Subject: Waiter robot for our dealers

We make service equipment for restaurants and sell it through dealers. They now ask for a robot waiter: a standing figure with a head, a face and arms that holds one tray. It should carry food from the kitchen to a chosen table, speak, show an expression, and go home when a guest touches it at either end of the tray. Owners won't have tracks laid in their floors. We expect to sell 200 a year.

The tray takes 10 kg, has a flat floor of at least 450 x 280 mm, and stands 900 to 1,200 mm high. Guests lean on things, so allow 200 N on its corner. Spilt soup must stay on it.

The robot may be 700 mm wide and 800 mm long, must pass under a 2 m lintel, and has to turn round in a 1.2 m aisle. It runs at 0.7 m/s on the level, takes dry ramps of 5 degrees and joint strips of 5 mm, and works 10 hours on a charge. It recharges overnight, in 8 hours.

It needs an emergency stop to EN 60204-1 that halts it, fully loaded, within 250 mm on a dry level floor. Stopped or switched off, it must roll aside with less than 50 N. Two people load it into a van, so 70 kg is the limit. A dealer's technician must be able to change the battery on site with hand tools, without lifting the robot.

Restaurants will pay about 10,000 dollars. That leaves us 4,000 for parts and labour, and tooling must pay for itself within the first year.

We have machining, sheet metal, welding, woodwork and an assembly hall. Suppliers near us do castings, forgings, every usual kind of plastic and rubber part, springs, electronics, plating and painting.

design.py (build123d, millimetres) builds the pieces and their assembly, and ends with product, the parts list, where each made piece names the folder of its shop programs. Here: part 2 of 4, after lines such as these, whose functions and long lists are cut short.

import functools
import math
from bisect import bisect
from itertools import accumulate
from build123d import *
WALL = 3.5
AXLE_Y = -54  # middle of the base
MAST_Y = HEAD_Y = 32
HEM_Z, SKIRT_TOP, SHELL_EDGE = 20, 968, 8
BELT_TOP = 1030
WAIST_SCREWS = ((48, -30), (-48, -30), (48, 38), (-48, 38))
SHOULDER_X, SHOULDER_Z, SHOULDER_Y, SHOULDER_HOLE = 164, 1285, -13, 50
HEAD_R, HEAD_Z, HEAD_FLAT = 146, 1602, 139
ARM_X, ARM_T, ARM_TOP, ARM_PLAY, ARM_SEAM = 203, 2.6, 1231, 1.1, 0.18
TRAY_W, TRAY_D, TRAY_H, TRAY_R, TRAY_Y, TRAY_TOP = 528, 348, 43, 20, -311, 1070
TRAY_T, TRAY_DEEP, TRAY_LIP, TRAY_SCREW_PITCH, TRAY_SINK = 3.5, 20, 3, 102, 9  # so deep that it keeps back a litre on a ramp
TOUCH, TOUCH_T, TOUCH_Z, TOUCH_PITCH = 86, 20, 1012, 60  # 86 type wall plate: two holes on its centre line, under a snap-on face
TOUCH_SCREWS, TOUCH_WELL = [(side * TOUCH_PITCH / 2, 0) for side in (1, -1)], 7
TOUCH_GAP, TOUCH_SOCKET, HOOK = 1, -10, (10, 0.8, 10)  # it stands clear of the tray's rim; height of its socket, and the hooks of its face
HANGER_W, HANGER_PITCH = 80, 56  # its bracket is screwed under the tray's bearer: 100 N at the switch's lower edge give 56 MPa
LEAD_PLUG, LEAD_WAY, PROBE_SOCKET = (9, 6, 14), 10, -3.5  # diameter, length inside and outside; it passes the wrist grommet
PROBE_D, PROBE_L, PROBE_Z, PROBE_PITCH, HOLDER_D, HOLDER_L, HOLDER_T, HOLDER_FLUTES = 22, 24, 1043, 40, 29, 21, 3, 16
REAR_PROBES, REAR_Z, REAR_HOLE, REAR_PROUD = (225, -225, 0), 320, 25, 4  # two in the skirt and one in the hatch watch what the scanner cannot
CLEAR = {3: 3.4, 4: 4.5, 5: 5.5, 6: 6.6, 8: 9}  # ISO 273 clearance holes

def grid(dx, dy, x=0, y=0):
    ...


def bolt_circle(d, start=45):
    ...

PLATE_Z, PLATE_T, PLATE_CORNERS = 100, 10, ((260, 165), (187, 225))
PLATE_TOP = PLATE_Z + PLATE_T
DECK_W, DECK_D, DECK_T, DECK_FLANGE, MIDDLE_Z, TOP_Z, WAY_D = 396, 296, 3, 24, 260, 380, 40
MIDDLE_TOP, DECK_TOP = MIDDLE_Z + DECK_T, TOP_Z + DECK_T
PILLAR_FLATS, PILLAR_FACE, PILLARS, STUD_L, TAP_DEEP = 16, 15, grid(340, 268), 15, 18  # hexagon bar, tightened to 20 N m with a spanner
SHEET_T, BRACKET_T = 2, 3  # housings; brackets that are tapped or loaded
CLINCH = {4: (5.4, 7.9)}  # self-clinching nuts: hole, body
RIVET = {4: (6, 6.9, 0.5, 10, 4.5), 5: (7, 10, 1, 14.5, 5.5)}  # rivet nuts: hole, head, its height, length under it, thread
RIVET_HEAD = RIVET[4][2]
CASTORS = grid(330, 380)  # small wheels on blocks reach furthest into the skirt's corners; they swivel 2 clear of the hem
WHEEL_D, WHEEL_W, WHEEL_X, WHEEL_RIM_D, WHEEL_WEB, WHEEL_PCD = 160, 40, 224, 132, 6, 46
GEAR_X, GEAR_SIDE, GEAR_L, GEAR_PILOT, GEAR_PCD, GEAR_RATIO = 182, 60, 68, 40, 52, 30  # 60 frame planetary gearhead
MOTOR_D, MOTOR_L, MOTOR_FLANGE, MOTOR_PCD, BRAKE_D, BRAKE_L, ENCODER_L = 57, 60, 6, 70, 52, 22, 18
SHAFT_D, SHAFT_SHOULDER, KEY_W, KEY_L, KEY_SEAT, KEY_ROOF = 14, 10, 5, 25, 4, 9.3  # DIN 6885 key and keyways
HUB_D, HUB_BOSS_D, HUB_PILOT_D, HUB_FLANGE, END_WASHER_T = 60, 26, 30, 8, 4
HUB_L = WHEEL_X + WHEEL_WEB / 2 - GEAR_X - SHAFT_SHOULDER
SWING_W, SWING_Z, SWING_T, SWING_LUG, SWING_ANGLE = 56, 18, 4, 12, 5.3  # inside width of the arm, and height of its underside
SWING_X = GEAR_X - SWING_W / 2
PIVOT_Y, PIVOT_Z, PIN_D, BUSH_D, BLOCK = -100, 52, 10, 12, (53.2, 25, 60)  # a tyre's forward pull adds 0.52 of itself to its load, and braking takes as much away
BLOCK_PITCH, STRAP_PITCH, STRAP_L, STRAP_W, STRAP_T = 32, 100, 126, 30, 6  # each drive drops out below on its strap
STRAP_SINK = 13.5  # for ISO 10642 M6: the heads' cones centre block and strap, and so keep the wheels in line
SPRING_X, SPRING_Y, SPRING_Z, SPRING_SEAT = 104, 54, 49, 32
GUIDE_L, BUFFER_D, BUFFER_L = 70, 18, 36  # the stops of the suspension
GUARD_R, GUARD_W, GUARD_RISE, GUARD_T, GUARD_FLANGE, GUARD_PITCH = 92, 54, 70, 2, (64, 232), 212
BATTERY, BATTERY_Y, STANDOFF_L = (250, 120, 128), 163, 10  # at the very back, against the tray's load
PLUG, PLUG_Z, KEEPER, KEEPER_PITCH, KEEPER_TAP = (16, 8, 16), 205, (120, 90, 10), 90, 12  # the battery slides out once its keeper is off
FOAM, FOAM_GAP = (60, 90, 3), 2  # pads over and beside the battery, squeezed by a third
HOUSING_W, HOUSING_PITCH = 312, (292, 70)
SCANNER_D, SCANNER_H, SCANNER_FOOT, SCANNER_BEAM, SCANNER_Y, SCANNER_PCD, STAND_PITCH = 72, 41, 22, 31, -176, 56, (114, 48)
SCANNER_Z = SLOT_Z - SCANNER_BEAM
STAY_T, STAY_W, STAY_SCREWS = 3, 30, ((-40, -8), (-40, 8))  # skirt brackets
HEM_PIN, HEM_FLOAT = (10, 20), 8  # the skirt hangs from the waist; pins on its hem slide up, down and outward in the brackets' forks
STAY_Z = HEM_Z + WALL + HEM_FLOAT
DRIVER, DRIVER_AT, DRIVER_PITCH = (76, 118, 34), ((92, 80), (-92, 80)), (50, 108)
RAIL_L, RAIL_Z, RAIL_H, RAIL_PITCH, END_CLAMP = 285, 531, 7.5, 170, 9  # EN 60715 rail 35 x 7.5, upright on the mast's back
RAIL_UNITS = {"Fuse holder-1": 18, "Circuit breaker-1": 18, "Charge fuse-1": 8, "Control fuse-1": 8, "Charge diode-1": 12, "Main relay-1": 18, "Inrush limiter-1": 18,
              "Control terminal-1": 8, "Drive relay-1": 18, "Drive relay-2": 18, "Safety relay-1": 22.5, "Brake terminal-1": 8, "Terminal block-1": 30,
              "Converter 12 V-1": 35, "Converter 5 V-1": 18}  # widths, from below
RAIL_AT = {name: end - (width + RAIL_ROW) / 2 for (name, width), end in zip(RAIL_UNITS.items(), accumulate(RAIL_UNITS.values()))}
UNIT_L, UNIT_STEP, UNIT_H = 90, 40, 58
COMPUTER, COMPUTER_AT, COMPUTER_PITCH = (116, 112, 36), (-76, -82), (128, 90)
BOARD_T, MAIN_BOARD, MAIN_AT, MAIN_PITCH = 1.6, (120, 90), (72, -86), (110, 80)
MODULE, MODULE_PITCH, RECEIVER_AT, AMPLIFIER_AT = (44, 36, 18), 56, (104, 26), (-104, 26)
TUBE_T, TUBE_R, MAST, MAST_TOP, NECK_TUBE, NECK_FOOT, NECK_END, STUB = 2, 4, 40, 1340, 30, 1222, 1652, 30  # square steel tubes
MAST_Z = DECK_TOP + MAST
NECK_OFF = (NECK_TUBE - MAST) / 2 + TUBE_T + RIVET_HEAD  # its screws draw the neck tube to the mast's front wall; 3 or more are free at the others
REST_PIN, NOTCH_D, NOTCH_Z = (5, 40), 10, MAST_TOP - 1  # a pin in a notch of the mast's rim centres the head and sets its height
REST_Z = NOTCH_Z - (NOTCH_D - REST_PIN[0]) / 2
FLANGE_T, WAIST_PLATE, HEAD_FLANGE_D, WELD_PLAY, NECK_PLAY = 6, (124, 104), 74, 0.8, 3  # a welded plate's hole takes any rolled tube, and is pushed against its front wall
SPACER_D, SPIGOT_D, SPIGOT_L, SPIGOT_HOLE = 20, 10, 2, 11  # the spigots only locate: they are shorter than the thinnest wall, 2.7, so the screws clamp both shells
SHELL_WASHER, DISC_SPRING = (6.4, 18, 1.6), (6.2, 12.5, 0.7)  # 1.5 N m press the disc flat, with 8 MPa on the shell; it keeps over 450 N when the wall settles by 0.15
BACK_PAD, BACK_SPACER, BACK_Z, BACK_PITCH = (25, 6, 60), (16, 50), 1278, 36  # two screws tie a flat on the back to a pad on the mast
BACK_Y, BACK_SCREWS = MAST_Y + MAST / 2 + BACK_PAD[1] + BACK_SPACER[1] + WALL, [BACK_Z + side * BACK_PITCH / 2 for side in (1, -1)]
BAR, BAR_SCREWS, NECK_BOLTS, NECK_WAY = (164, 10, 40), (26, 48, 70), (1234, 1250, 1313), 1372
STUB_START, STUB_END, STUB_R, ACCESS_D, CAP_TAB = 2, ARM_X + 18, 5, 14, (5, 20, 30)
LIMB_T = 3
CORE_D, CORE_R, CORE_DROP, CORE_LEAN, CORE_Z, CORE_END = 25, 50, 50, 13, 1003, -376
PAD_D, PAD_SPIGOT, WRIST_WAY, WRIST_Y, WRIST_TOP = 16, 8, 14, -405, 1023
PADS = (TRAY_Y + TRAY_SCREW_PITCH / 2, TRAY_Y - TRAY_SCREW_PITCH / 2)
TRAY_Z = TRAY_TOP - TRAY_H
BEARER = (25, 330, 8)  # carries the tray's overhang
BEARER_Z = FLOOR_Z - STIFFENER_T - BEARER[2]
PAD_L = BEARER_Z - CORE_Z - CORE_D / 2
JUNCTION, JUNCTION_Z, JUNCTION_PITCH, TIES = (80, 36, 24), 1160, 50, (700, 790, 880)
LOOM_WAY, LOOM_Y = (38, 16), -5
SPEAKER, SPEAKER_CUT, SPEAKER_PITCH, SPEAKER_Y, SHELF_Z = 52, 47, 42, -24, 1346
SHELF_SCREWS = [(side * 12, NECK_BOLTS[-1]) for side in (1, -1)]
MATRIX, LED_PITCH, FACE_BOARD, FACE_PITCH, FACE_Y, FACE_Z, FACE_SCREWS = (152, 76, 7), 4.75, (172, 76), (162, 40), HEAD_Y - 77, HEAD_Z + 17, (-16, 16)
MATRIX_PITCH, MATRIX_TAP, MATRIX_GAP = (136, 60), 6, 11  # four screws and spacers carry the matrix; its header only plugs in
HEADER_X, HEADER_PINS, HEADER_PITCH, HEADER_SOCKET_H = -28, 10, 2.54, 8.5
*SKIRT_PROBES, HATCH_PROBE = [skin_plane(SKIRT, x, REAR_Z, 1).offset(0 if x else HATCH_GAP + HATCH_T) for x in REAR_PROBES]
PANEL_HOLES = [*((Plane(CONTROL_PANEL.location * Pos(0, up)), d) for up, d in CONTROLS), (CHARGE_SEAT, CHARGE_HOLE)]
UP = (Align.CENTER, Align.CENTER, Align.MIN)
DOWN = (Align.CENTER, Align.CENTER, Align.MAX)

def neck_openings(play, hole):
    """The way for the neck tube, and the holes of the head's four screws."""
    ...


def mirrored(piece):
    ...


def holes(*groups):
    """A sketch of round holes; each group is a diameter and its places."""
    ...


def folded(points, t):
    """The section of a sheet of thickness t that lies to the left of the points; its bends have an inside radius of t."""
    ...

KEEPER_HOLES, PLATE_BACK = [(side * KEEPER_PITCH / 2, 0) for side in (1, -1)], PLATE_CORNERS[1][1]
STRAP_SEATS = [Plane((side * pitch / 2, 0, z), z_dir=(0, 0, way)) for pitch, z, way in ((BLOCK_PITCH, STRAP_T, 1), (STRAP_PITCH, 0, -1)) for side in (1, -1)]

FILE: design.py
def make_pivot_strap():
    with BuildPart() as strap:
        with BuildSketch():
            SlotOverall(STRAP_L, STRAP_W)
        extrude(amount=STRAP_T)
        with Locations(*STRAP_SEATS):
            CounterSinkHole(CLEAR[6] / 2, STRAP_SINK / 2, counter_sink_angle=90)
    return strap.part


@functools.cache
def make_left_swing_arm():
    """A channel under the gearhead, with z from the floor: its tall outer cheek carries the gearhead, and a tab on its low inner one the spring."""
    half, axle, reach, lug = SWING_W / 2 + SWING_T, WHEEL_D / 2, GEAR_SIDE / 2 + 2, PIVOT_Z + SWING_LUG
    nose, tail, seat, lip = PIVOT_Y - SWING_LUG, SPRING_Y + SPRING_SEAT / 2, SPRING_X - SWING_X, SPRING_Z - 2 * SWING_T - 1
    with BuildPart() as arm:
        extrude(Plane.XZ * folded([(-half, lug), (-half, SWING_Z), (half, SWING_Z), (half, WHEEL_D)], SWING_T), 150, both=True)
        with BuildSketch(Plane.YZ) as side:
            Polygon((tail, 0), (tail, SPRING_Z), (reach, axle), (reach, axle + reach), (-reach, axle + reach), (PIVOT_Y + 2 * SWING_LUG, lug), (nose, lug), (nose, 0), align=None)
            fillet(side.vertices(), 6)
        extrude(amount=SWING_W, both=True, mode=Mode.INTERSECT)
        with BuildSketch(Plane.YZ):  # the inner cheek clears the gearhead
            Polygon((PIVOT_Y + SWING_LUG, lug), (-reach - 10, lip), (tail, lip), (tail, axle), (PIVOT_Y + SWING_LUG, axle), align=None)
        extrude(amount=-SWING_W, mode=Mode.SUBTRACT)
        tab = folded([(seat - SPRING_SEAT / 2, SPRING_Z - SWING_T), (-half, SPRING_Z - SWING_T), (-half, lip - SWING_T)], SWING_T)
        extrude(Plane.XZ.offset(-SPRING_Y) * tab, SPRING_SEAT / 2, both=True)
        extrude(Plane.YZ * holes((PIN_D, [(PIVOT_Y, PIVOT_Z)])), SWING_W, both=True, mode=Mode.SUBTRACT)
        extrude(Plane.YZ * Pos(0, axle) * holes((GEAR_PILOT + 0.3, [(0, 0)]), (CLEAR[5], bolt_circle(GEAR_PCD))), SWING_W, mode=Mode.SUBTRACT)
        with BuildSketch(Plane.XY.offset(SPRING_Z)):  # for the guide screw
            with Locations((seat, SPRING_Y)):
                SlotOverall(16, 12, rotation=90)
        extrude(amount=-SWING_T, mode=Mode.SUBTRACT)
    return arm.part


def make_right_swing_arm():
    return mirrored(make_left_swing_arm())


PIN_GRIP, PIN_PLAY, PIN_HEAD, PIN_TAIL, CLIP_GROOVE = SWING_W + 2 * SWING_T + 0.6, 0.04, (16, 3), 5, (8, 1.05)  # groove for DIN 6799 8


def make_pivot_pin():
    with BuildPart() as pin:
        Cylinder(PIN_HEAD[0] / 2, PIN_HEAD[1], align=UP)
        Cylinder((PIN_D - PIN_PLAY) / 2, PIN_GRIP + PIN_TAIL, align=DOWN)
        chamfer(pin.edges().sort_by(Axis.Z)[0], 1)
        with BuildSketch(Plane.XY.offset(-PIN_GRIP)):
            Circle(PIN_D)
            Circle(CLIP_GROOVE[0] / 2, mode=Mode.SUBTRACT)
        extrude(amount=-CLIP_GROOVE[1], mode=Mode.SUBTRACT)
    return pin.part


def make_wheel_hub():
    with BuildPart() as hub:
        Cylinder(HUB_BOSS_D / 2, HUB_L - WHEEL_WEB, align=UP)
        with Locations((0, 0, HUB_L - WHEEL_WEB)):
            Cylinder(HUB_D / 2, HUB_FLANGE, align=DOWN)
            Cylinder(HUB_PILOT_D / 2 - 0.05, WHEEL_WEB, align=UP)
        Hole(SHAFT_D / 2)
        chamfer(hub.edges().group_by(Axis.Z)[0] + hub.edges().group_by(Axis.Z)[-1], 0.5)
        Box(KEY_ROOF, KEY_W, HUB_L, align=(Align.MIN, Align.CENTER, Align.MIN), mode=Mode.SUBTRACT)
        extrude(holes((6, bolt_circle(WHEEL_PCD))), HUB_L, mode=Mode.SUBTRACT)
    return hub.part


def guard_form(grow=0.0):
    """A drum with drafted sides over the wheel, grown outward."""
    with BuildPart() as hood:
        with BuildSketch(Plane.XZ):
            with Locations((0, -10)):
                Trapezoid(GUARD_W + 2 * grow, GUARD_R, 87, align=(Align.CENTER, Align.MIN))
        extrude(amount=2 * GUARD_R, both=True)
        with Locations((0, 0, GUARD_RISE - GUARD_R)):
            Cylinder(GUARD_R + grow, 2 * GUARD_W, rotation=(0, 90, 0), mode=Mode.INTERSECT)
        fillet(hood.edges().filter_by(GeomType.ELLIPSE), 6 + grow)
    return hood.part


def make_wheel_guard():
    with BuildPart() as guard:
        add(guard_form(GUARD_T))
        split(bisect_by=Plane.XY)
        with BuildSketch():
            RectangleRounded(*GUARD_FLANGE, 8)
            with GridLocations(0, GUARD_PITCH, 1, 2):
                Circle(CLEAR[5] / 2, mode=Mode.SUBTRACT)
        extrude(amount=GUARD_T)
        add(guard_form(), mode=Mode.SUBTRACT)
    return guard.part


def make_battery_tray():
    lip = BATTERY[1] / 2 + SHEET_T
    with BuildPart() as tray:
        extrude(Plane.YZ * folded([(-lip, 18), (-lip, 0), (BATTERY[1] / 2 - 3, 0)], SHEET_T), HOUSING_W / 2, both=True)
        extrude(holes((CLEAR[5], grid(*HOUSING_PITCH))), SHEET_T, mode=Mode.SUBTRACT)
    return tray.part


def make_battery_keeper():
    """About its two screws, which go into the bottom plate's back edge and face the hatch."""
    wide, high, below = KEEPER
    with BuildPart() as keeper:
        with BuildSketch() as blank:
            with Locations((0, -below)):
                Rectangle(wide, high, align=(Align.CENTER, Align.MIN))
                Rectangle(STAY_W + 10, 2 * below, mode=Mode.SUBTRACT)  # clears the skirt bracket
            fillet(blank.vertices(), 4)
        extrude(amount=BRACKET_T)
        extrude(holes((CLEAR[5], KEEPER_HOLES)), BRACKET_T, mode=Mode.SUBTRACT)
    return keeper.part


def hat(foot, inside, high, t=SHEET_T):
    return folded([(-foot / 2, 0), (-inside / 2, 0), (-inside / 2, high), (inside / 2, high), (inside / 2, 0), (foot / 2, 0)], t)


def make_battery_cover():
    with BuildPart() as cover:
        extrude(Plane.XZ * hat(HOUSING_W, BATTERY[0] + 2 * FOAM_GAP, BATTERY[2] + FOAM_GAP), BATTERY[1] / 2 - 3, both=True)
        extrude(holes((CLEAR[5], grid(*HOUSING_PITCH))), SHEET_T, mode=Mode.SUBTRACT)
    return cover.part


def make_scanner_bracket():
    with BuildPart() as bracket:
        extrude(Plane.XZ * hat(STAND_PITCH[0] + 18, SCANNER_D + 10, SCANNER_Z - PLATE_TOP - SHEET_T), SCANNER_D / 2, both=True)
        extrude(holes((CLEAR[5], grid(*STAND_PITCH)), (CLEAR[3], bolt_circle(SCANNER_PCD))), SCANNER_Z, mode=Mode.SUBTRACT)
    return bracket.part


def make_skirt_bracket():
    top = PLATE_Z - STAY_Z - STAY_T
    with BuildPart() as bracket:
        extrude(Plane.XZ * folded([(-49, top), (-23, top), (-23, 0), (6, 0)], STAY_T), STAY_W / 2, both=True)
        extrude(holes((CLEAR[5], STAY_SCREWS)), PLATE_Z, mode=Mode.SUBTRACT)
        with BuildSketch():  # the fork for the hem pin
            with Locations((HEM_PIN[0] / 2, 0)):
                SlotOverall(3 * HEM_PIN[0], HEM_PIN[0] + 0.6)
        extrude(amount=STAY_T, mode=Mode.SUBTRACT)
    return bracket.part


def square_tube(side, length, front, back=(), t=TUBE_T, r=TUBE_R):
    """EN 10219 tube along z, with holes (diameter, heights) in its front and back walls."""
    with BuildPart() as tube:
        with BuildSketch():
            RectangleRounded(side, side, r)
            RectangleRounded(side - 2 * t, side - 2 * t, r - t, mode=Mode.SUBTRACT)
        extrude(amount=length)
        for wall, way in ((front, 1), (back, -1)):
            for d, heights in wall:
                extrude(Plane.XZ * holes((d, [(0, z) for z in heights])), way * side, mode=Mode.SUBTRACT)
    return tube.part


def bolted_tube(side, length, heights, *wall):
    """The heads of its M8 screws pass through the front wall and bear on the back one."""
    return square_tube(side, length, [(ACCESS_D, heights)], [(CLEAR[8], heights)], *wall)


RAIL_BOLTS, STUB_BOLTS = [DECK_D / 2 + y for _, y in PILLARS[:2]], [x - STUB_START for x in BAR_SCREWS]


def make_foot_rail():
    return bolted_tube(MAST, DECK_D, RAIL_BOLTS)


def make_foot_beam():
    return square_tube(MAST, 2 * PILLARS[0][0] - MAST, [(5, [MAST])])  # with a vent for welding


JUNCTION_SCREWS, RAIL_SCREWS = ([z + side * pitch / 2 for side in (1, -1)] for z, pitch in ((JUNCTION_Z, JUNCTION_PITCH), (RAIL_Z, RAIL_PITCH)))


def make_mast():
    neck, junction, rail, back = ([z - MAST_Z for z in heights] for heights in (NECK_BOLTS, JUNCTION_SCREWS, RAIL_SCREWS, BACK_SCREWS))
    with BuildPart() as mast:
        add(square_tube(MAST, MAST_TOP - MAST_Z, [(CLEAR[4], neck), (RIVET[4][0], junction)], [(RIVET[4][0], rail), (CLEAR[8], back)]))
        extrude(Plane.XZ * holes((3, [(x, z - MAST_Z) for x, z in SHELF_SCREWS])), MAST, mode=Mode.SUBTRACT)
        extrude(Plane.XZ * holes((NOTCH_D, [(0, NOTCH_Z - MAST_Z)])), -MAST, mode=Mode.SUBTRACT)
    return mast.part


def make_back_pad():
    with BuildPart() as pad:
        Box(*BACK_PAD)
        extrude(Plane.XZ * holes((6, [(0, z - BACK_Z) for z in BACK_SCREWS])), BACK_PAD[1], both=True, mode=Mode.SUBTRACT)
    return pad.part


def make_waist_plate():
    with BuildPart() as plate:
        with BuildSketch():
            with Locations((0, 10)):
                RectangleRounded(*WAIST_PLATE, 14)
            with Locations((0, MAST_Y + WELD_PLAY / 2)):
                RectangleRounded(MAST + WELD_PLAY, MAST + WELD_PLAY, TUBE_R, mode=Mode.SUBTRACT)
            with Locations((0, LOOM_Y)):
                SlotOverall(*LOOM_WAY, mode=Mode.SUBTRACT)
        extrude(amount=FLANGE_T)
        extrude(holes((6, WAIST_SCREWS)), FLANGE_T, mode=Mode.SUBTRACT)
    return plate.part


def make_waist_spacer():
    with BuildPart() as spacer:
        Cylinder(SPACER_D / 2, BELT_TOP - SKIRT_TOP)
        Cylinder(SPIGOT_D / 2, BELT_TOP - SKIRT_TOP + 2 * SPIGOT_L)
        chamfer(spacer.edges().group_by(Axis.Z)[0] + spacer.edges().group_by(Axis.Z)[-1], 0.3)
        Hole(CLEAR[6] / 2)
    return spacer.part


def make_shoulder_bar():
    with BuildPart() as bar:
        Box(*BAR)
        extrude(Plane.XZ * holes((8, [(side * x, 0) for side in (1, -1) for x in BAR_SCREWS])), BAR[1], both=True, mode=Mode.SUBTRACT)
    return bar.part


NECK_NUTS = [z - NECK_FOOT for z in (*NECK_BOLTS, *(FACE_Z + z for z in FACE_SCREWS))]


def make_neck_tube():
    with BuildPart() as tube:
        add(square_tube(NECK_TUBE, NECK_END - NECK_FOOT, [(RIVET[4][0], NECK_NUTS)]))
        extrude(Plane.YZ * holes((WRIST_WAY, [(0, NECK_WAY - NECK_FOOT)])), -NECK_TUBE, mode=Mode.SUBTRACT)
        extrude(Plane.XZ * holes((REST_PIN[0], [(0, REST_Z - NECK_FOOT)])), NECK_TUBE, both=True, mode=Mode.SUBTRACT)
    return tube.part


def neck_disc(play, hole):
    with BuildPart() as disc:
        Cylinder(HEAD_FLANGE_D / 2, FLANGE_T, align=UP)
        extrude(neck_openings(play, hole), FLANGE_T, mode=Mode.SUBTRACT)
    return disc.part


def make_head_flange():
    return neck_disc(WELD_PLAY, CLEAR[5])


def make_head_clamp():
    return neck_disc(NECK_PLAY, 5)


def make_shoulder_stub():
    return bolted_tube(STUB, STUB_END - STUB_START, STUB_BOLTS, LIMB_T, STUB_R)


def make_cap_tab():
    """The shoulder cap is bonded to it, and so comes off with the arm."""
    with BuildPart() as tab:
        Box(*CAP_TAB, align=UP)
    return tab.part


def core_corners():
    """y, z of the arm core's ends and bends."""
    top = SHOULDER_Z - STUB / 2
    elbow = SHOULDER_Y - (top - CORE_DROP - CORE_Z) * math.tan(math.radians(CORE_LEAN))
    return (SHOULDER_Y, top), (SHOULDER_Y, top - CORE_DROP), (elbow, CORE_Z), (CORE_END, CORE_Z)


def make_arm_core():
    with BuildPart() as core:
        with BuildLine(Plane.YZ):
            FilletPolyline(*core_corners(), radius=CORE_R)
        with BuildSketch(Plane((0, *core_corners()[0]))):
            Circle(CORE_D / 2)
            Circle(CORE_D / 2 - LIMB_T, mode=Mode.SUBTRACT)
        sweep()
        with Locations(*[(0, y, CORE_Z) for y in PADS]):
            Cylinder(PAD_SPIGOT / 2 + 0.1, CORE_D, align=UP, mode=Mode.SUBTRACT)
    return core.part


def make_tray_pad():
    with BuildPart() as pad:
        Cylinder(PAD_D / 2, PAD_L, align=UP)
        Cylinder(PAD_SPIGOT / 2, PAD_SPIGOT / 2, align=DOWN)
        chamfer(pad.edges().group_by(Axis.Z)[0] + pad.edges().group_by(Axis.Z)[-1], 0.5)
        with Locations((0, 0, PAD_L)):
            Cylinder(2, 12, align=DOWN, mode=Mode.SUBTRACT)
            Cylinder(1.65, 16, align=DOWN, mode=Mode.SUBTRACT)
    return pad.part


HANGER_SCREWS = [(0, side * HANGER_PITCH / 2) for side in (1, -1)]


def make_tray_bearer():
    with BuildPart() as bearer:
        Box(*BEARER, align=UP)
        with GridLocations(0, TRAY_SCREW_PITCH, 1, 2):
            Hole(CLEAR[4] / 2)
        with Locations(*HANGER_SCREWS):
            Hole(2)
    return bearer.part


SWITCH_SEAT = Plane((TRAY_W / 2 + TOUCH_GAP - ARM_X, 0, TOUCH_Z - BEARER_Z), x_dir=(0, 1, 0), z_dir=(1, 0, 0))


def make_switch_plate():
    """About the middle of the bearer's underside: it reaches out under the tray's rim, and stands in for the touch switch's wall box."""
    out, _, middle = SWITCH_SEAT.origin
    section = folded([(out, middle - HANGER_W / 2), (out, TRAY_Z - BEARER_Z - 2), (BEARER[0] / 2 + 1, 0), (-BEARER[0] / 2, 0)], BRACKET_T)
    with BuildPart() as plate:
        extrude(Plane.XZ * section, HANGER_W / 2, both=True)
        extrude(holes((CLEAR[4], HANGER_SCREWS)), -BRACKET_T, mode=Mode.SUBTRACT)
        extrude(SWITCH_SEAT * holes((CLINCH[4][0], TOUCH_SCREWS), (WRIST_WAY, [(0, TOUCH_SOCKET)])), -BRACKET_T, mode=Mode.SUBTRACT)
    return plate.part


def make_speaker_bracket():
    """About the middle of the mast's front face, level with the shelf; its foot rests on the shoulder bar."""
    middle, foot = SPEAKER_Y - MAST_Y + MAST / 2, SHOULDER_Z + BAR[2] / 2 - SHELF_Z
    with BuildPart() as bracket:
        extrude(Plane.YZ * folded([(0, foot), (0, 0), (middle - SPEAKER / 2 - 2, 0)], BRACKET_T), SPEAKER / 2 + 3, both=True)
        extrude(holes((SPEAKER_CUT, [(0, middle)]), (3, grid(SPEAKER_PITCH, SPEAKER_PITCH, 0, middle))), -BRACKET_T, mode=Mode.SUBTRACT)
        extrude(Plane.XZ * Pos(0, -SHELF_Z) * holes((CLEAR[3], SHELF_SCREWS), (9, [(0, NECK_BOLTS[-1])])), BRACKET_T, mode=Mode.SUBTRACT)  # the top neck screw passes freely
    return bracket.part


def make_face_bracket():
    """Its feet, at z = 0, carry the face board; its crown is screwed to the neck tube."""
    high = HEAD_Y + NECK_OFF - NECK_TUBE / 2 - RIVET_HEAD - FACE_Y - STANDOFF_L
    with BuildPart() as bracket:
        extrude(Plane.XZ * hat(FACE_BOARD[0] + 2, 70, high - BRACKET_T, BRACKET_T), FACE_PITCH[1] / 2 + 7, both=True)
        extrude(holes((3, grid(*FACE_PITCH)), (CLEAR[4], [(0, z) for z in FACE_SCREWS])), high, mode=Mode.SUBTRACT)
    return bracket.part


# ---------------------------------------------------------------- circuit boards
def bare_board(size, *pitches):
    with BuildPart() as board:
        Box(*size, BOARD_T, align=UP)
        for pitch in pitches:
            with GridLocations(*pitch, 2, 2):
                Hole(1.6)
    return board.part


def make_main_board():
    return bare_board(MAIN_BOARD, MAIN_PITCH)


def make_face_board():
    return bare_board(FACE_BOARD, FACE_PITCH, MATRIX_PITCH)


# The keyed JST sockets: x, y on the board, and poles. Only the drivers' two, which are wired alike, take each other's plug.
MAIN_SOCKETS = {"supply": (-42, 37, 5), "relay": (-26, 37, 3), "left driver": (-10, 37, 4), "right driver": (7, 37, 4), "loom": (33, 37, 10),
                "computer": (-40, -37, 6), "receiver": (-18, -37, 7), "rear": (8, -37, 8), "charger": (32, -37, 2)}
FACE_SOCKET, SOCKET_H = (0, 30, 4), 7


def make_socket(poles):
    """A keyed socket with its plug in."""
    with BuildPart() as housing:
        Box(2.5 * poles + 2.4, 5.8, SOCKET_H, align=UP)
        with Locations((0, 2.9, 3)), GridLocations(2.5 * (poles - 1), 0, 2, 1):
            Box(1.5, 1.6, SOCKET_H, align=UP, mode=Mode.SUBTRACT)
    return housing.part

def header_pins():
    with BuildSketch() as pins:
        with GridLocations(0, HEADER_PITCH, 1, HEADER_PINS):
            Rectangle(0.64, 0.64)
    return pins.sketch


def make_matrix_socket():
    with BuildPart() as strip:
        Box(HEADER_PITCH, HEADER_PINS * HEADER_PITCH, HEADER_SOCKET_H, align=DOWN)
        extrude(Pos(0, 0, -HEADER_SOCKET_H) * header_pins(), 6.5, mode=Mode.SUBTRACT)
    return strip.part


# ---------------------------------------------------------------- bought parts
SCREW_HEADS = {"ISO4762": {3: (5.5, 3, 2.5), 4: (7, 4, 3), 5: (8.5, 5, 4), 6: (10, 6, 5), 8: (13, 8, 6)},  # head diameter, height, key
               "ISO7380": {3: (5.7, 1.65, 2), 4: (7.6, 2.2, 2.5), 5: (9.5, 2.75, 3), 6: (10.5, 3.3, 4)}, "ISO10642": {4: (8.96, 0, 2.5), 6: (13.44, 0, 4)}}
# Screws that clamp metal go in with medium thread locker; those that clamp plastic have a nylon patch. The tray screws are bedded in silicone.
SCREWS = {"Castor screw": "ISO4762 M6x25", "Foot screw": "ISO4762 M6x25", "Pillar screw": "ISO4762 M8x25", "Block screw": "ISO10642 M6x16", "Gearhead screw": "ISO7380 M5x12", "Motor screw": "ISO4762 M4x14",
          "Wheel screw": "ISO4762 M6x14", "Shaft screw": "ISO4762 M5x14", "Guard screw": "ISO7380 M5x8", "Housing screw": "ISO7380 M5x10", "Stand screw": "ISO7380 M5x8",
          "Scanner screw": "ISO7380 M3x8", "Driver screw": "ISO7380 M4x8", "Rail screw": "ISO7380 M4x12", "Computer screw": "ISO7380 M4x8", "Shelf screw": "ISO7380 M3x5",
          "Board screw": "ISO7380 M3x6", "Module screw": "ISO7380 M3x6", "Mast screw": "ISO4762 M8x20", "Junction screw": "ISO7380 M4x12", "Bracket screw": "ISO7380 M5x10",
          "Hem screw": "ISO7380 M5x12", "Waist screw": "ISO4762 M6x80", "Neck screw": "ISO7380 M4x16", "Speaker screw": "ISO7380 M3x6", "Shoulder bolt": "ISO4762 M8x12",
          "Tray screw": "ISO10642 M4x20", "Hanger screw": "ISO7380 M4x10", "Switch screw": "ISO7380 M4x20", "Head screw": "ISO4762 M5x20", "Face screw": "ISO7380 M4x16",
          "Hatch screw": "ISO7380 M5x20", "Collar screw": "ISO4762 M3x12", "Strap screw": "ISO10642 M6x12", "Keeper screw": "ISO7380 M5x12",
          "Back screw": "ISO7380 M6x65", "Matrix screw": "ISO7380 M3x18"}


@functools.cache
def make_screw(name):
    standard, size = name.split(" M")
    d, length = map(int, size.split("x"))
    across, high, key = SCREW_HEADS[standard][d]
    with BuildPart() as screw:
        Cylinder(d / 2, length, align=DOWN)
        with BuildSketch(Plane.XY.offset(high)):
            RegularPolygon(key / 2, 6, major_radius=False)
        if high:
            Cylinder(across / 2, high, align=UP)
            fillet(screw.edges().sort_by(Axis.Z)[-1], high * (0.85 if standard == "ISO7380" else 0.1))
        else:
            Cone(d / 2, across / 2, (across - d) / 2, align=DOWN)
        extrude(amount=-0.55 * key, mode=Mode.SUBTRACT)
    return screw.part


def make_nut(d, flats, high):
    with BuildPart() as nut:
        with BuildSketch():
            RegularPolygon(flats / 2, 6, major_radius=False)
            Circle(d / 2, mode=Mode.SUBTRACT)
        extrude(amount=high)
    return nut.part


def stepped(*steps, bores=()):
    """A round part from (diameter, from z, to z), less its bores."""
    with BuildPart() as part:
        for group, mode in ((steps, Mode.ADD), (bores, Mode.SUBTRACT)):
            for d, low, high in group:
                with Locations((0, 0, low)):
                    Cylinder(d / 2, high - low, align=UP, mode=mode)
    return part.part


def make_ring(bore, d, high):
    return stepped((d, 0, high), bores=[(bore, 0, high)])


def make_standoff(d, flats):
    with BuildPart() as standoff:
        add(make_nut(d, flats, STANDOFF_L))
        add(stepped((d, -6, 2)))
    return standoff.part


def make_clinch_nut(d):
    hole, across = CLINCH[d]
    return stepped((across, 0, 2), (hole, -0.9, 0), bores=[(d, -1, 2)])


def make_rivet_nut(d):
    hole, head, high, long, thread = RIVET[d]  # drawn before setting folds its collar
    return stepped((head, 0, high), (hole - 0.1, -long, 0), bores=[(d + 0.6, thread - long, high), (d, -long, 0)])


def make_grommet(hole, bore, wall, stretch=0):
    """A round grommet, or an oval one that is longer by stretch."""
    with BuildPart() as grommet:
        for d, low, high, mode in ((hole + 3, -2, 0, Mode.ADD), (hole, 0, wall, Mode.ADD), (2 * hole - bore, wall, wall + 2, Mode.ADD), (bore, -2, wall + 2, Mode.SUBTRACT)):
            with BuildSketch(Plane.XY.offset(low)):
                if stretch:
                    SlotOverall(d + stretch, d)
                else:
                    Circle(d / 2)
            extrude(amount=high - low, mode=mode)
    return grommet.part


def make_pin_clip():
    with BuildPart() as clip:
        add(make_ring(CLIP_GROOVE[0], 16, 1))
        with Locations((6, 0, 0)):
            Box(12, 6.5, 4, mode=Mode.SUBTRACT)
    return clip.part


# The drive's parts share one frame: z runs outward along the wheel's axis from the gearhead's face.
SHAFT_END, MOTOR_END = SHAFT_SHOULDER + HUB_L - 1, -GEAR_L - MOTOR_L
BRAKE_END = MOTOR_END - BRAKE_L
GEAR_BEARINGS, BEARING_6003 = (-8, -22), (17, 35, 10)
COLLAR_SCREW = Plane((7, 3.5, -59), x_dir=(1, 0, 0), z_dir=(0, 1, 0)).location
KEY_PLACE = Plane.YZ.offset(KEY_SEAT) * Pos(0, (SHAFT_SHOULDER + SHAFT_END) / 2)


def make_gearhead():
    with BuildPart() as case:
        with BuildSketch():
            RectangleRounded(GEAR_SIDE, GEAR_SIDE, 5)
        extrude(amount=-GEAR_L)
        add(stepped((2 * GEAR_SIDE, -50, -14), bores=[(GEAR_SIDE - 1, -50, -14)]), mode=Mode.SUBTRACT)  # the ring gear's barrel
        add(stepped((GEAR_PILOT, 0, 3)))
        add(stepped((18, 2, 3), (BEARING_6003[1], -22, 2), (24, -24, -22), (48, -50, -24), (26, -GEAR_L, -50), (50, -GEAR_L, 3 - GEAR_L)), mode=Mode.SUBTRACT)
        add(COLLAR_SCREW * stepped((7, 0, GEAR_SIDE)), mode=Mode.SUBTRACT)  # for the key to the collar's screw
        extrude(holes((5, bolt_circle(GEAR_PCD))), -10, mode=Mode.SUBTRACT)
        extrude(Plane.XY.offset(-GEAR_L) * holes((4, bolt_circle(MOTOR_PCD))), 10, mode=Mode.SUBTRACT)
    return case.part


def make_key():
    with BuildPart() as key:
        with BuildSketch():
            SlotOverall(KEY_L, KEY_W, rotation=90)
        extrude(amount=KEY_W)
    return key.part


def make_gearhead_output():
    with BuildPart() as output:
        add(stepped((46, -49, -24.5), (20, -24.5, -22), (BEARING_6003[0], -22, SHAFT_SHOULDER), (SHAFT_D - 0.02, SHAFT_SHOULDER, SHAFT_END), bores=[(10.2, -49, -30), (5, SHAFT_END - 12, SHAFT_END)]))
        add(KEY_PLACE * make_key(), mode=Mode.SUBTRACT)
    return output.part


def make_gearhead_input():
    with BuildPart() as sun:  # the sun pinion, with its slit collar for the motor's shaft
        add(stepped((10, -52, -30.2), (24, -64, -51), bores=[(8, -64, -53)]))
        with Locations((10, 0, -53)):
            Box(20, 1, 12, align=DOWN, mode=Mode.SUBTRACT)
        with Locations(COLLAR_SCREW):
            add(stepped((6, 0, 10), (CLEAR[3], -3.5, 0), (3, -16, 0)), mode=Mode.SUBTRACT)
    return sun.part


def make_motor_stator():
    with BuildPart() as stator:
        with BuildSketch(Plane.XY.offset(-GEAR_L)):
            RectangleRounded(GEAR_SIDE, GEAR_SIDE, 5)
            add(holes((CLEAR[4], bolt_circle(MOTOR_PCD))), mode=Mode.SUBTRACT)
        extrude(amount=-MOTOR_FLANGE)
        add(stepped((MOTOR_D, MOTOR_END, -GEAR_L), (49.95, -GEAR_L, 2.5 - GEAR_L)))
        add(stepped((29, MOTOR_END + 8, -GEAR_L - 8), (8.1, MOTOR_END, 0)), mode=Mode.SUBTRACT)
    return stator.part


def make_motor_rotor():
    return stepped((28, MOTOR_END + 8.2, -GEAR_L - 8.2), (8, BRAKE_END - 10, -53))


def make_motor_brake():
    return stepped((BRAKE_D, BRAKE_END, MOTOR_END), bores=[(8.1, BRAKE_END, MOTOR_END)])


def make_encoder():
    return stepped((BRAKE_D - 2, BRAKE_END - ENCODER_L, BRAKE_END), bores=[(9, BRAKE_END - 11, BRAKE_END)])


def make_guide_screw():
    with BuildPart() as screw:
        add(stepped((8, -13, 0), (10, 0, GUIDE_L), (16, GUIDE_L, GUIDE_L + 7)))
        with BuildSketch(Plane.XY.offset(GUIDE_L + 7)):
            RegularPolygon(2.5, 6, major_radius=False)
        extrude(amount=-4, mode=Mode.SUBTRACT)
    return screw.part


def make_wheel_rim():
    with BuildPart() as rim:
        add(stepped((WHEEL_RIM_D, -WHEEL_W / 2, WHEEL_W / 2), bores=[(WHEEL_RIM_D - 10, WHEEL_WEB / 2, WHEEL_W), (WHEEL_RIM_D - 10, -WHEEL_W, -WHEEL_WEB / 2)]))
        extrude(holes((HUB_PILOT_D, [(0, 0)]), (CLEAR[6], bolt_circle(WHEEL_PCD))), WHEEL_WEB, both=True, mode=Mode.SUBTRACT)
    return rim.part


def make_tyre():
    with BuildPart() as tyre:
        Cylinder(WHEEL_D / 2, WHEEL_W)
        fillet(tyre.edges().filter_by(GeomType.CIRCLE), 7)
        Hole(WHEEL_RIM_D / 2)
    return tyre.part


def make_case(size, radius, edge=0):
    """A unit's case on z = 0."""
    with BuildPart() as case:
        with BuildSketch():
            RectangleRounded(*size[:2], radius)
        extrude(amount=size[2])
        if edge:
            chamfer(case.edges().group_by(Axis.Z)[-1], edge)
    return case.part


def make_battery():
    with BuildPart() as pack:
        Box(*BATTERY, align=UP)
        fillet(pack.edges(), 5)
    return pack.part


def make_flanged_case(size, flange, screws):
    with BuildPart() as case:
        add(make_case(size, 2))
        Box(*flange, SHEET_T, align=UP)
        extrude(holes(screws), SHEET_T, mode=Mode.SUBTRACT)
    return case.part


def make_module():
    return make_flanged_case(MODULE, (MODULE_PITCH + 8, MODULE[1]), (CLEAR[3], [(-MODULE_PITCH / 2, 0), (MODULE_PITCH / 2, 0)]))


def make_computer():
    return make_flanged_case(COMPUTER, (COMPUTER_PITCH[0] + 12, COMPUTER[1]), (CLEAR[4], grid(*COMPUTER_PITCH)))


def make_junction_block():
    return make_flanged_case(JUNCTION, (MAST - 10, JUNCTION_PITCH + 12), (CLEAR[4], [(0, -JUNCTION_PITCH / 2), (0, JUNCTION_PITCH / 2)]))


def make_servo_driver():
    wide, long, high = DRIVER
    with BuildPart() as driver:
        add(make_flanged_case((wide, long - 20, high - 10), (wide, long), (CLEAR[4], grid(*DRIVER_PITCH))))
        with Locations((0, -10, 0)), GridLocations(8, 0, 9, 1):  # cooling fins
            Box(2, 72, high, align=UP)
        with Locations((0, 40, 0)), GridLocations(18, 0, 4, 1):  # four keyed plugs
            Box(16, 12, high, align=UP)
    return driver.part


def make_scanner_base():
    with BuildPart() as base:
        add(stepped((SCANNER_D, 0, SCANNER_FOOT), (20, SCANNER_FOOT, SCANNER_FOOT + 6), (26, SCANNER_FOOT + 6, SCANNER_FOOT + 9)))
        extrude(holes((3, bolt_circle(SCANNER_PCD))), 8, mode=Mode.SUBTRACT)
    return base.part


def make_scanner_rotor():
    with BuildPart() as rotor:
        add(stepped((SCANNER_D - 2, SCANNER_FOOT + 0.2, SCANNER_H), bores=[(20.1, 0, SCANNER_FOOT + 6), (26.2, SCANNER_FOOT + 5.9, SCANNER_FOOT + 9.1)]))
        fillet(rotor.edges().sort_by(Axis.Z)[-1], 3)
        with Locations((-10, -SCANNER_D / 2, SCANNER_BEAM), (10, -SCANNER_D / 2, SCANNER_BEAM)):  # laser and lens
            Cylinder(4.5, 14, rotation=(90, 0, 0), mode=Mode.SUBTRACT)
    return rotor.part


def make_mounting_rail():
    with BuildPart() as rail:
        extrude(Plane.YZ * folded([(-17.5, RAIL_H - 1), (-13.5, RAIL_H - 1), (-13.5, 0), (13.5, 0), (13.5, RAIL_H - 1), (17.5, RAIL_H - 1)], 1), RAIL_L / 2, both=True)
        with GridLocations(RAIL_PITCH, 0, 2, 1):
            Hole(CLEAR[4] / 2)
    return rail.part


def make_rail_unit(width):
    """A DIN 43880 case whose foot hooks under the rail's lips."""
    with BuildPart() as unit:
        with BuildSketch(Plane.YZ):
            half = [(17.6, RAIL_H), (17.6, RAIL_H - 1.05), (16.8, RAIL_H - 1.05), (18.5, 2), (UNIT_L / 2, 2), (UNIT_L / 2, UNIT_STEP), (22.5, UNIT_STEP), (22.5, UNIT_H)]
            Polygon(*half, *[(-y, z) for y, z in half[::-1]], align=None)
        extrude(amount=width / 2, both=True)
    return unit.part


def make_end_clamp():
    with BuildPart() as clamp:
        add(make_rail_unit(END_CLAMP))
        Box(END_CLAMP, 50, 35, align=UP, mode=Mode.INTERSECT)
        add(stepped((5.5, 25, 35)), mode=Mode.SUBTRACT)  # the well of its clamping screw
    return clamp.part


def make_cable_tie():
    with BuildPart() as tie:
        with BuildSketch():  # round the mast and the looms in front of it
            with Locations((0, -5)):
                RectangleRounded(MAST + 2.4, MAST + 12.4, TUBE_R + 1.2)
                RectangleRounded(MAST, MAST + 10, TUBE_R, mode=Mode.SUBTRACT)
            with Locations((MAST / 2 + 4, 0)):
                Rectangle(6, 8)
        extrude(amount=4.8)
    return tie.part


def make_speaker():
    with BuildPart() as speaker:
        add(make_case((SPEAKER, SPEAKER, 1.5), 5))
        Cone(13, SPEAKER_CUT / 2 - 0.5, 14, align=DOWN)
        add(stepped((36, -25, -14)))
        with Locations((0, 0, 1.5)):
            Cone(7, SPEAKER_CUT / 2 - 2, 10, align=DOWN, mode=Mode.SUBTRACT)
        extrude(holes((CLEAR[3], grid(SPEAKER_PITCH, SPEAKER_PITCH))), 2, mode=Mode.SUBTRACT)
    return speaker.part


def make_led_matrix():
    """Its back, at z = 0, has four M3 inserts and a pin header."""
    with BuildPart() as matrix:
        add(make_case(MATRIX, 0.5))
        extrude(holes((3, grid(*MATRIX_PITCH))), MATRIX_TAP, mode=Mode.SUBTRACT)
        with Locations((-HEADER_X, 0)):
            Box(HEADER_PITCH, HEADER_PINS * HEADER_PITCH, MATRIX_GAP - HEADER_SOCKET_H, align=DOWN)
        extrude(Pos(-HEADER_X, 0, HEADER_SOCKET_H - MATRIX_GAP) * header_pins(), -6)
    return matrix.part.cut(*[Solid.make_box(3.4, 3.4, 1, Plane(place.position + (-1.7, -1.7, MATRIX[2] - 0.4))) for place in GridLocations(LED_PITCH, LED_PITCH, 32, 16)])


def make_probe():
    with BuildPart() as probe:
        Cylinder(PROBE_D / 2, PROBE_L, align=UP)
        fillet(probe.edges().sort_by(Axis.Z)[-1], 2.5)
        add(stepped((15, PROBE_L - 0.3, PROBE_L), (1.5, PROBE_L - 2, PROBE_L)), mode=Mode.SUBTRACT)  # its diaphragm
        with Locations((0, PROBE_SOCKET)):
            add(make_lead_plug(), mode=Mode.SUBTRACT)
    return probe.part


def make_lead_plug():
    """A round plug, keyed by a flat, as it sits in a socket whose mouth is at z = 0."""
    d, inside, outside = LEAD_PLUG
    with BuildPart() as plug:
        add(stepped((d - 2, 0, inside), (d, -outside, 0)))
        chamfer(plug.edges().sort_by(Axis.Z)[0], 1.5)
        with Locations((0, d - 2, 0)):
            Box(d, d, inside, align=UP, mode=Mode.SUBTRACT)
    return plug.part


def make_touch_face():
    wide, thick, long = HOOK
    with BuildPart() as face:
        add(make_case((TOUCH - 3, TOUCH - 3, 1), 2))
        with BuildSketch(Plane.YZ):
            with Locations((TOUCH_PITCH / 2, 0)):
                Polygon((0, 0), (-thick, 0), (-thick, -long), (0, -long), (0.5, 1.5 - long), (0, 1.5 - long), align=None)
            mirror(about=Plane.YZ)
        extrude(amount=wide / 2, both=True)
    return face.part


def make_touch_switch():
    wide, _, long = HOOK
    with BuildPart() as case:
        add(make_case((TOUCH, TOUCH, TOUCH_T - 1), 3, edge=0.8))
        with Locations(*[(x, y, TOUCH_T - 1) for x, y in TOUCH_SCREWS]):
            CounterBoreHole(CLEAR[4] / 2, 4.5, TOUCH_WELL)
        with Locations((0, 0, TOUCH_T - 1)):
            with GridLocations(0, TOUCH_PITCH - 2, 1, 2):
                Box(wide + 0.4, 2, long + 0.5, align=DOWN, mode=Mode.SUBTRACT)
            add(make_touch_face(), mode=Mode.SUBTRACT)
        with Locations((0, TOUCH_SOCKET)):
            add(make_lead_plug(), mode=Mode.SUBTRACT)
    return case.part


# ---------------------------------------------------------------- swivel castor with a short trail
CASTOR_D = 60  # wheel diameter
CASTOR_W = 24  # tread width
CASTOR_H = 85  # total height, floor to plate top
CASTOR_PL = 60  # plate length
CASTOR_PW = 60  # plate width
CASTOR_PT = 2.5  # plate thickness
CASTOR_HX = 45  # bolt holes apart, along the plate's length
CASTOR_HY = 45  # bolt holes apart, along its width
CASTOR_HOLE = 6.3  # bolt hole
CASTOR_OFF = 20  # axle behind the swivel axis
CASTOR_HUB = 27  # hub length, between the fork's legs
CASTOR_AXLE = 6  # riveted axle
CASTOR_RIVET = 1.2  # height of its heads, which the plate's screws pass
CASTOR_T = 2.5  # fork sheet thickness
CASTOR_RACE = 42  # diameter of the swivel bearing
CASTOR_RH = 9  # height of the swivel bearing
CASTOR_BLOCK = PLATE_Z - CASTOR_H  # between castor and bottom plate
CASTOR_SCREWS = [p for x, y in CASTORS for p in grid(CASTOR_HY, CASTOR_HX, x, y)]


def make_castor_plate():
    with BuildPart() as plate:
        with Locations((0, 0, -CASTOR_PT / 2)):
            Box(CASTOR_PL, CASTOR_PW, CASTOR_PT)
        fillet(plate.edges().filter_by(Axis.Z), 2.5 * CASTOR_PT)
        with GridLocations(CASTOR_HX, CASTOR_HY, 2, 2):
            Hole(CASTOR_HOLE / 2)
        with Locations((0, 0, -CASTOR_PT)):  # upper ball race
            Cone(0.36 * CASTOR_RACE, 0.46 * CASTOR_RACE, 0.45 * CASTOR_RH, rotation=(180, 0, 0), align=(Align.CENTER, Align.CENTER, Align.MIN))
        floor = CASTOR_PT + CASTOR_RH + CASTOR_T
        with Locations((0, 0, -CASTOR_PT)):  # king pin, riveted under the fork
            Cylinder(CASTOR_AXLE / 2 + 1, floor + 0.2 - CASTOR_PT, align=DOWN)
        with Locations((0, 0, -floor - 0.2)):
            Cone(0.8 * CASTOR_AXLE + 1, 0.6 * CASTOR_AXLE, 0.3 * CASTOR_AXLE, rotation=(180, 0, 0), align=(Align.CENTER, Align.CENTER, Align.MIN))
        Cylinder(0.8 * CASTOR_AXLE, CASTOR_PT, mode=Mode.SUBTRACT)  # the pin's head lies sunk in the plate
    return plate.part


def make_castor_fork():
    top, axle = -CASTOR_PT - CASTOR_RH, CASTOR_D / 2 - CASTOR_H
    with BuildPart() as fork:
        with BuildSketch(Plane.YZ):  # bent sheet: a crown and two legs
            with Locations((0, top - CASTOR_H)):
                RectangleRounded(CASTOR_HUB + 2 * CASTOR_T, 2 * CASTOR_H, 2.5 * CASTOR_T)
                RectangleRounded(CASTOR_HUB, 2 * CASTOR_H - 2 * CASTOR_T, 1.5 * CASTOR_T, mode=Mode.SUBTRACT)
        extrude(amount=2 * CASTOR_D, both=True)
        with BuildSketch(Plane.XZ):  # outline from the side
            with Locations((-CASTOR_OFF, axle)):
                Circle(1.3 * CASTOR_AXLE)
            with Locations((0, top - CASTOR_RH / 2)):
                Rectangle(CASTOR_RACE, CASTOR_RH)
            make_hull()
        extrude(amount=CASTOR_D, both=True, mode=Mode.INTERSECT)
        with Locations((0, 0, top)):  # lower ball race
            Cone(CASTOR_RACE / 2, 0.46 * CASTOR_RACE, 0.5 * CASTOR_RH, align=(Align.CENTER, Align.CENTER, Align.MIN))
        with Locations((0, 0, top)):
            Cylinder(CASTOR_AXLE / 2 + 1.1, 3 * CASTOR_RH, mode=Mode.SUBTRACT)
        with Locations(Location((-CASTOR_OFF, 0, axle), (90, 0, 0))):
            Cylinder(CASTOR_AXLE / 2, CASTOR_HUB + 2 * CASTOR_T)
        for side in (-1, 1):  # the axle's heads
            with BuildSketch(Plane((-CASTOR_OFF, side * (CASTOR_HUB / 2 + CASTOR_T), axle), (1, 0, 0), (0, side, 0))):
                Circle(0.8 * CASTOR_AXLE)
            extrude(amount=CASTOR_RIVET)
    return fork.part


def make_castor_wheel():
    with BuildPart() as wheel:
        with Locations(Location((-CASTOR_OFF, 0, CASTOR_D / 2 - CASTOR_H), (90, 0, 0))):
            Cylinder(CASTOR_D / 2, CASTOR_W)
        fillet(wheel.edges().filter_by(GeomType.CIRCLE), 0.16 * CASTOR_W)
        for side in (-1, 1):
            with Locations(Location((-CASTOR_OFF, side * CASTOR_W / 2, CASTOR_D / 2 - CASTOR_H), (90, 0, 0))):
                Cylinder(0.38 * CASTOR_D, 0.06 * CASTOR_W, mode=Mode.SUBTRACT)  # the rim lies in from the tread
                Cylinder(0.33 * CASTOR_D, 0.6 * CASTOR_W, mode=Mode.SUBTRACT)
        with Locations(Location((-CASTOR_OFF, 0, CASTOR_D / 2 - CASTOR_H), (90, 0, 0))):
            Cylinder(0.9 * CASTOR_AXLE + 2, CASTOR_HUB - 0.4)
            Cylinder(CASTOR_AXLE / 2 + 0.1, 2 * CASTOR_HUB, mode=Mode.SUBTRACT)
    return wheel.part


# ---------------------------------------------------------------- emergency stop, to its data sheet
STOP_D = 22  # threaded body in the hole
STOP_COLLAR = 29.5  # collar diameter
STOP_COLLAR_H = 11  # collar height
STOP_HEAD = 40  # mushroom head diameter
STOP_HEAD_H = 19  # head height
STOP_RISE = 39  # head's top above the panel, without a key
STOP_TRAVEL = 5  # travel to the latch
STOP_KEY_D = 0  # lock barrel in the head, 0 for twist release
STOP_PANEL = 2  # panel thickness that it is drawn for
STOP_MAX_PANEL = 5  # thickest panel
STOP_NUT = 29  # fixing ring diameter
STOP_NUT_H = 6  # fixing ring height
STOP_DEEP = 47  # depth behind the panel's front, without solder tabs
STOP_BLOCK_W = 10  # width of one contact block
STOP_BLOCK_L = 38  # length of the contact blocks
STOP_BLOCKS = 2  # contact blocks side by side
STOP_SCREW = 5.5  # head of a terminal screw, turned from behind (0: solder tabs)
STOP_TERM_W = 0  # solder tab's width (0: screw terminals)
STOP_TERM_T = 0  # solder tab's thickness
STOP_TERM_L = 0  # solder tab's length


def make_stop_body():
    with BuildPart() as body:
        Cylinder(STOP_COLLAR / 2, STOP_COLLAR_H, align=(Align.CENTER, Align.CENTER, Align.MIN))
        fillet(body.edges().group_by(Axis.Z)[-1], 1.2)
        Cylinder(STOP_D / 2, STOP_MAX_PANEL + STOP_NUT_H + 2, rotation=(180, 0, 0), align=(Align.CENTER, Align.CENTER, Align.MIN))
        with Locations((0, 0, STOP_COLLAR_H)):
            Cylinder(0.41 * STOP_D + 0.15, 2 * STOP_TRAVEL + 2, mode=Mode.SUBTRACT)  # the head's stem slides here
    return body.part


def make_stop_head():
    with BuildPart() as head:
        with Locations((0, 0, STOP_RISE - STOP_HEAD_H / 2)):
            Cylinder(STOP_HEAD / 2, STOP_HEAD_H)
        fillet(head.edges().group_by(Axis.Z)[-1], 0.5 * STOP_HEAD_H)
        fillet(head.edges().group_by(Axis.Z)[0], 1.5)
        with Locations((0, 0, STOP_COLLAR_H - 0.8)):
            Cylinder(0.41 * STOP_D, STOP_RISE - STOP_COLLAR_H - 2, align=(Align.CENTER, Align.CENTER, Align.MIN))
        if STOP_KEY_D:
            with Locations((0, 0, STOP_RISE - 1)):
                Cylinder(STOP_KEY_D / 2, 5, align=(Align.CENTER, Align.CENTER, Align.MIN))
            with Locations((0, 0, STOP_RISE + 4)):
                Box(2, 0.55 * STOP_KEY_D, 6, mode=Mode.SUBTRACT)  # keyway
        else:
            with BuildSketch(Plane.XY.offset(STOP_RISE)):  # arrows that show the way to turn
                for a in (0, 120, 240):
                    SlotArc(CenterArc((0, 0), 0.19 * STOP_HEAD, a, 60), 0.035 * STOP_HEAD)
                    with Locations(Location((0.19 * STOP_HEAD * math.cos(math.radians(a)), 0.19 * STOP_HEAD * math.sin(math.radians(a)), 0), (0, 0, a + 30))):
                        RegularPolygon(0.07 * STOP_HEAD, 3)
            extrude(amount=-0.7, mode=Mode.SUBTRACT)
    return head.part


def make_stop_nut():
    with BuildPart() as nut:
        with Locations((0, 0, -STOP_PANEL - STOP_NUT_H / 2)):
            Cylinder(STOP_NUT / 2, STOP_NUT_H)
            with PolarLocations(STOP_NUT / 2, 12):
                Cylinder(0.05 * STOP_NUT, STOP_NUT_H, mode=Mode.SUBTRACT)
            Cylinder(STOP_D / 2, STOP_NUT_H, mode=Mode.SUBTRACT)
    return nut.part


def make_stop_contacts():
    top = -STOP_MAX_PANEL - STOP_NUT_H - 2
    with BuildPart() as contacts:
        with Locations((0, 0, top - 3)):
            Box(STOP_COLLAR, STOP_COLLAR, 6)  # coupling on the body's end
        fillet(contacts.edges().filter_by(Axis.Z), 2)
        with Locations((0, 0, (top - 6 - STOP_DEEP) / 2)):
            with GridLocations(STOP_BLOCK_W, 0, STOP_BLOCKS, 1):
                Box(STOP_BLOCK_W - 0.3, STOP_BLOCK_L, STOP_DEEP + top - 6)
        if STOP_SCREW:
            with GridLocations(STOP_BLOCK_W, STOP_BLOCK_L, STOP_BLOCKS, 2):
                with Locations((0, 0, 8 - STOP_DEEP)):
                    Box(4.5, 12, 4.5, mode=Mode.SUBTRACT)  # the wire goes in at the block's end
            with GridLocations(STOP_BLOCK_W, STOP_BLOCK_L - 10, STOP_BLOCKS, 2):
                with Locations((0, 0, -STOP_DEEP)):
                    Cylinder(STOP_SCREW / 2 + 0.5, 6, mode=Mode.SUBTRACT)
                with Locations((0, 0, 2.2 - STOP_DEEP)):
                    Cylinder(STOP_SCREW / 2, 2.4)  # terminal screw, sunk
                with Locations((0, 0, 1 - STOP_DEEP)):
                    Box(STOP_SCREW, 1, 1.6, mode=Mode.SUBTRACT)
        else:
            with Locations((0, 0, -STOP_DEEP - STOP_TERM_L / 2)):
                with GridLocations(STOP_BLOCK_W, STOP_BLOCK_L - 1.6 * STOP_TERM_W, STOP_BLOCKS, 2):
                    Box(STOP_TERM_W, STOP_TERM_T, STOP_TERM_L)
    return contacts.part


# ---------------------------------------------------------------- power and brake release buttons, to their data sheet
POWER_BARREL = 19  # barrel thread, major diameter
POWER_HEAD = 22  # head diameter
POWER_HEAD_H = 2  # head height
POWER_BUTTON = 14.5  # button diameter
POWER_RAISE = 0.3  # how far the button stands above the head
POWER_TRAVEL = 2.5  # button travel
POWER_THREAD_L = 16  # threaded length behind the panel's front
POWER_DEPTH = 30  # depth behind the panel's front, without the tabs
POWER_TABS = [[-4.75, 0], [0, 0], [4.75, 0]]  # tabs' places, x and y
POWER_TAB_L = 7  # tab length
POWER_NUT = 22  # nut across flats
POWER_PANEL = 2  # panel thickness for which the nut is drawn
POWER_RING = []  # diameter of the light ring, on lit sizes


def make_power_body():
    with BuildPart() as body:
        with Locations((0, 0, POWER_HEAD_H / 2)):
            Cylinder(POWER_HEAD / 2, POWER_HEAD_H)
        chamfer(body.edges().sort_by(Axis.Z)[-1], 0.8)
        with Locations((0, 0, -POWER_THREAD_L / 2)):
            Cylinder(POWER_BARREL / 2, POWER_THREAD_L)
        with Locations((0, 0, -POWER_DEPTH / 2)):
            Cylinder(POWER_BARREL / 2 - 1, POWER_DEPTH)  # plastic switch block
        with Locations(*[(x, y, -POWER_DEPTH - POWER_TAB_L / 2) for x, y in POWER_TABS]):
            Box(0.5, 2.2 if POWER_BARREL < 14 else 2.8, POWER_TAB_L)
        with Locations(*[Location((x, y, -POWER_DEPTH - POWER_TAB_L + 2), (0, 90, 0)) for x, y in POWER_TABS]):
            Cylinder(0.6, 1, mode=Mode.SUBTRACT)
        for ring in POWER_RING:  # light ring round the button
            with Locations((0, 0, POWER_HEAD_H)):
                Cylinder(ring / 2, 0.5, mode=Mode.SUBTRACT)
        with Locations((0, 0, POWER_HEAD_H - 2.6 - POWER_TRAVEL)):
            Cylinder(POWER_BUTTON / 2 + 0.1, 9, align=(Align.CENTER, Align.CENTER, Align.MIN), mode=Mode.SUBTRACT)
    return body.part


def make_power_button():
    with BuildPart() as button:
        with Locations((0, 0, POWER_HEAD_H - 2.5)):
            Cylinder(POWER_BUTTON / 2, 2.5 + POWER_RAISE, align=(Align.CENTER, Align.CENTER, Align.MIN))
        fillet(button.edges().sort_by(Axis.Z)[-1], 0.25)
    return button.part


def make_power_nut():
    with BuildPart() as nut:
        with BuildSketch(Plane.XY.offset(-POWER_PANEL)):
            RegularPolygon(POWER_NUT / 2, 6, major_radius=False)
            Circle(POWER_BARREL / 2 + 0.04, mode=Mode.SUBTRACT)
        extrude(amount=-3)
    return nut.part


# ---------------------------------------------------------------- places
def facing(at, way, across=None):
    return Plane(at, x_dir=across, z_dir=way).location


def on_base(places, z, way=1):
    return [facing((x, AXLE_Y + y, z), (0, 0, way), (1, 0, 0)) for x, y in places]


SIDES = {"left": 1, "right": -1}
FRONT, BACK, ACROSS = (0, -1, 0), (0, 1, 0), (1, 0, 0)
BASE = Pos(0, AXLE_Y, 0)
SWIVELS = [facing((x, AXLE_Y + y, CASTOR_H), (0, 0, 1), FRONT) for x, y in CASTORS]
DRIVES = [facing((s * GEAR_X, AXLE_Y, WHEEL_D / 2), (s, 0, 0), (0, 0, 1)) for s in SIDES.values()]
PIVOTS = [facing((s * SWING_X, AXLE_Y + PIVOT_Y, PIVOT_Z), (s, 0, 0), (0, 0, -1)) for s in SIDES.values()]
SUPPORTS = [(s * SWING_X, PIVOT_Y) for s in SIDES.values()]
KEEP = BASE * facing((0, PLATE_BACK, PLATE_Z + PLATE_T / 2), BACK, (-1, 0, 0))
HEAD, TRAY = Pos(0, HEAD_Y, HEAD_Z), Pos(0, TRAY_Y, TRAY_Z)
EARS = [HEAD * facing((s * HEAD_FLAT, 0, 0), (s, 0, 0)) for s in SIDES.values()]
HANGERS = [facing((s * ARM_X, TRAY_Y, BEARER_Z), (0, 0, 1), (s, 0, 0)) for s in SIDES.values()]
TOUCHES = [place * SWITCH_SEAT.location for place in HANGERS]
PROBE = facing((0, TRAY_Y - TRAY_D / 2, PROBE_Z), FRONT, ACROSS)
PROBES = [PROBE, *(seat.offset(REAR_PROUD - PROBE_L).location for seat in (*SKIRT_PROBES, HATCH_PROBE))]
STOP, RELEASE, POWER, CHARGE = (seat.location for seat, _ in PANEL_HOLES)
WAIST_SEATS, BACK_SEATS = [Pos(x, y, BELT_TOP + WALL) for x, y in WAIST_SCREWS], [facing((0, BACK_Y, z), BACK) for z in BACK_SCREWS]
ON_WASHER, ON_DISC = Pos(0, 0, SHELL_WASHER[2]), Pos(0, 0, SHELL_WASHER[2] + DISC_SPRING[2])
FACE = facing((0, FACE_Y - BOARD_T, FACE_Z), BACK, (-1, 0, 0))
RAIL = facing((0, MAST_Y + MAST / 2 + RIVET_HEAD, RAIL_Z), BACK, (0, 0, 1))
MAST_FRONT, WHEEL_OUT, NECK_Y = MAST_Y - MAST / 2, WHEEL_X - GEAR_X, MAST_Y + NECK_OFF


def on_rail(name):
    return RAIL * Pos(RAIL_AT[name], 0) * make_rail_unit(RAIL_UNITS[name])


def screws(name, places):
    return [place * make_screw(SCREWS[name]) for place in places]


def copies(piece, places):
    return [place * piece for place in places]


def sockets(poles):
    return copies(make_socket(poles), on_base([(MAIN_AT[0] + x, MAIN_AT[1] + y) for x, y, n in MAIN_SOCKETS.values() if n == poles], DECK_TOP + STANDOFF_L + BOARD_T))


# ---------------------------------------------------------------- cables
def lead(d, colour, *corners, ends_on="frame"):
    """A cable along the corners, which it rounds with four diameters' radius where there is room."""
    points = [Vector(p) for p in corners]
    legs = [b - a for a, b in zip(points, points[1:])]
    ways = [leg.normalized() for leg in legs]
    wanted = [0, *(4 * d * math.tan(math.radians(a.get_angle(b) / 2)) + 1 for a, b in zip(ways, ways[1:])), 0]
    room = [min((leg.length - 0.5) / (a + b), 1) for leg, a, b in zip(legs, wanted, wanted[1:])]
    through = [["frame", list(points[0]), list(ways[0])]]
    for k in range(1, len(legs)):
        back = wanted[k] * min(room[k - 1], room[k])
        through += [["frame", list(points[k] + way * (side * back)), list(way)] for side, way in ((-1, ways[k - 1]), (1, ways[k]))]
    return {"d": d, "finish": f"{colour} rubber", "through": [*through, [ends_on, list(points[-1]), list(ways[-1])]]}


def at_base(x, y, z):
    return Vector(x, AXLE_Y + y, z)

def level(point, z):
    return Vector(point.X, point.Y, z)


def arch(a, b, z):
    return a, level(a, z), level(b, z), b


def terminal(unit, side, row, along=0):
    """A rail unit's terminal on its left (1) or right (-1) end; row 0 is nearest the mast."""
    return (RAIL * Pos(RAIL_AT[unit] + along, side * UNIT_L / 2, 10 + 11 * row)).position


def out_to(point, reach):
    return Vector(math.copysign(reach, point.X), point.Y, point.Z)


def link(a, b, reach):
    return a, out_to(a, reach), out_to(b, reach), b


def drop(start, reach, end):
    """Out of a terminal, across, and down onto a plug."""
    return start, out_to(start, reach), level(end, start.Z), end
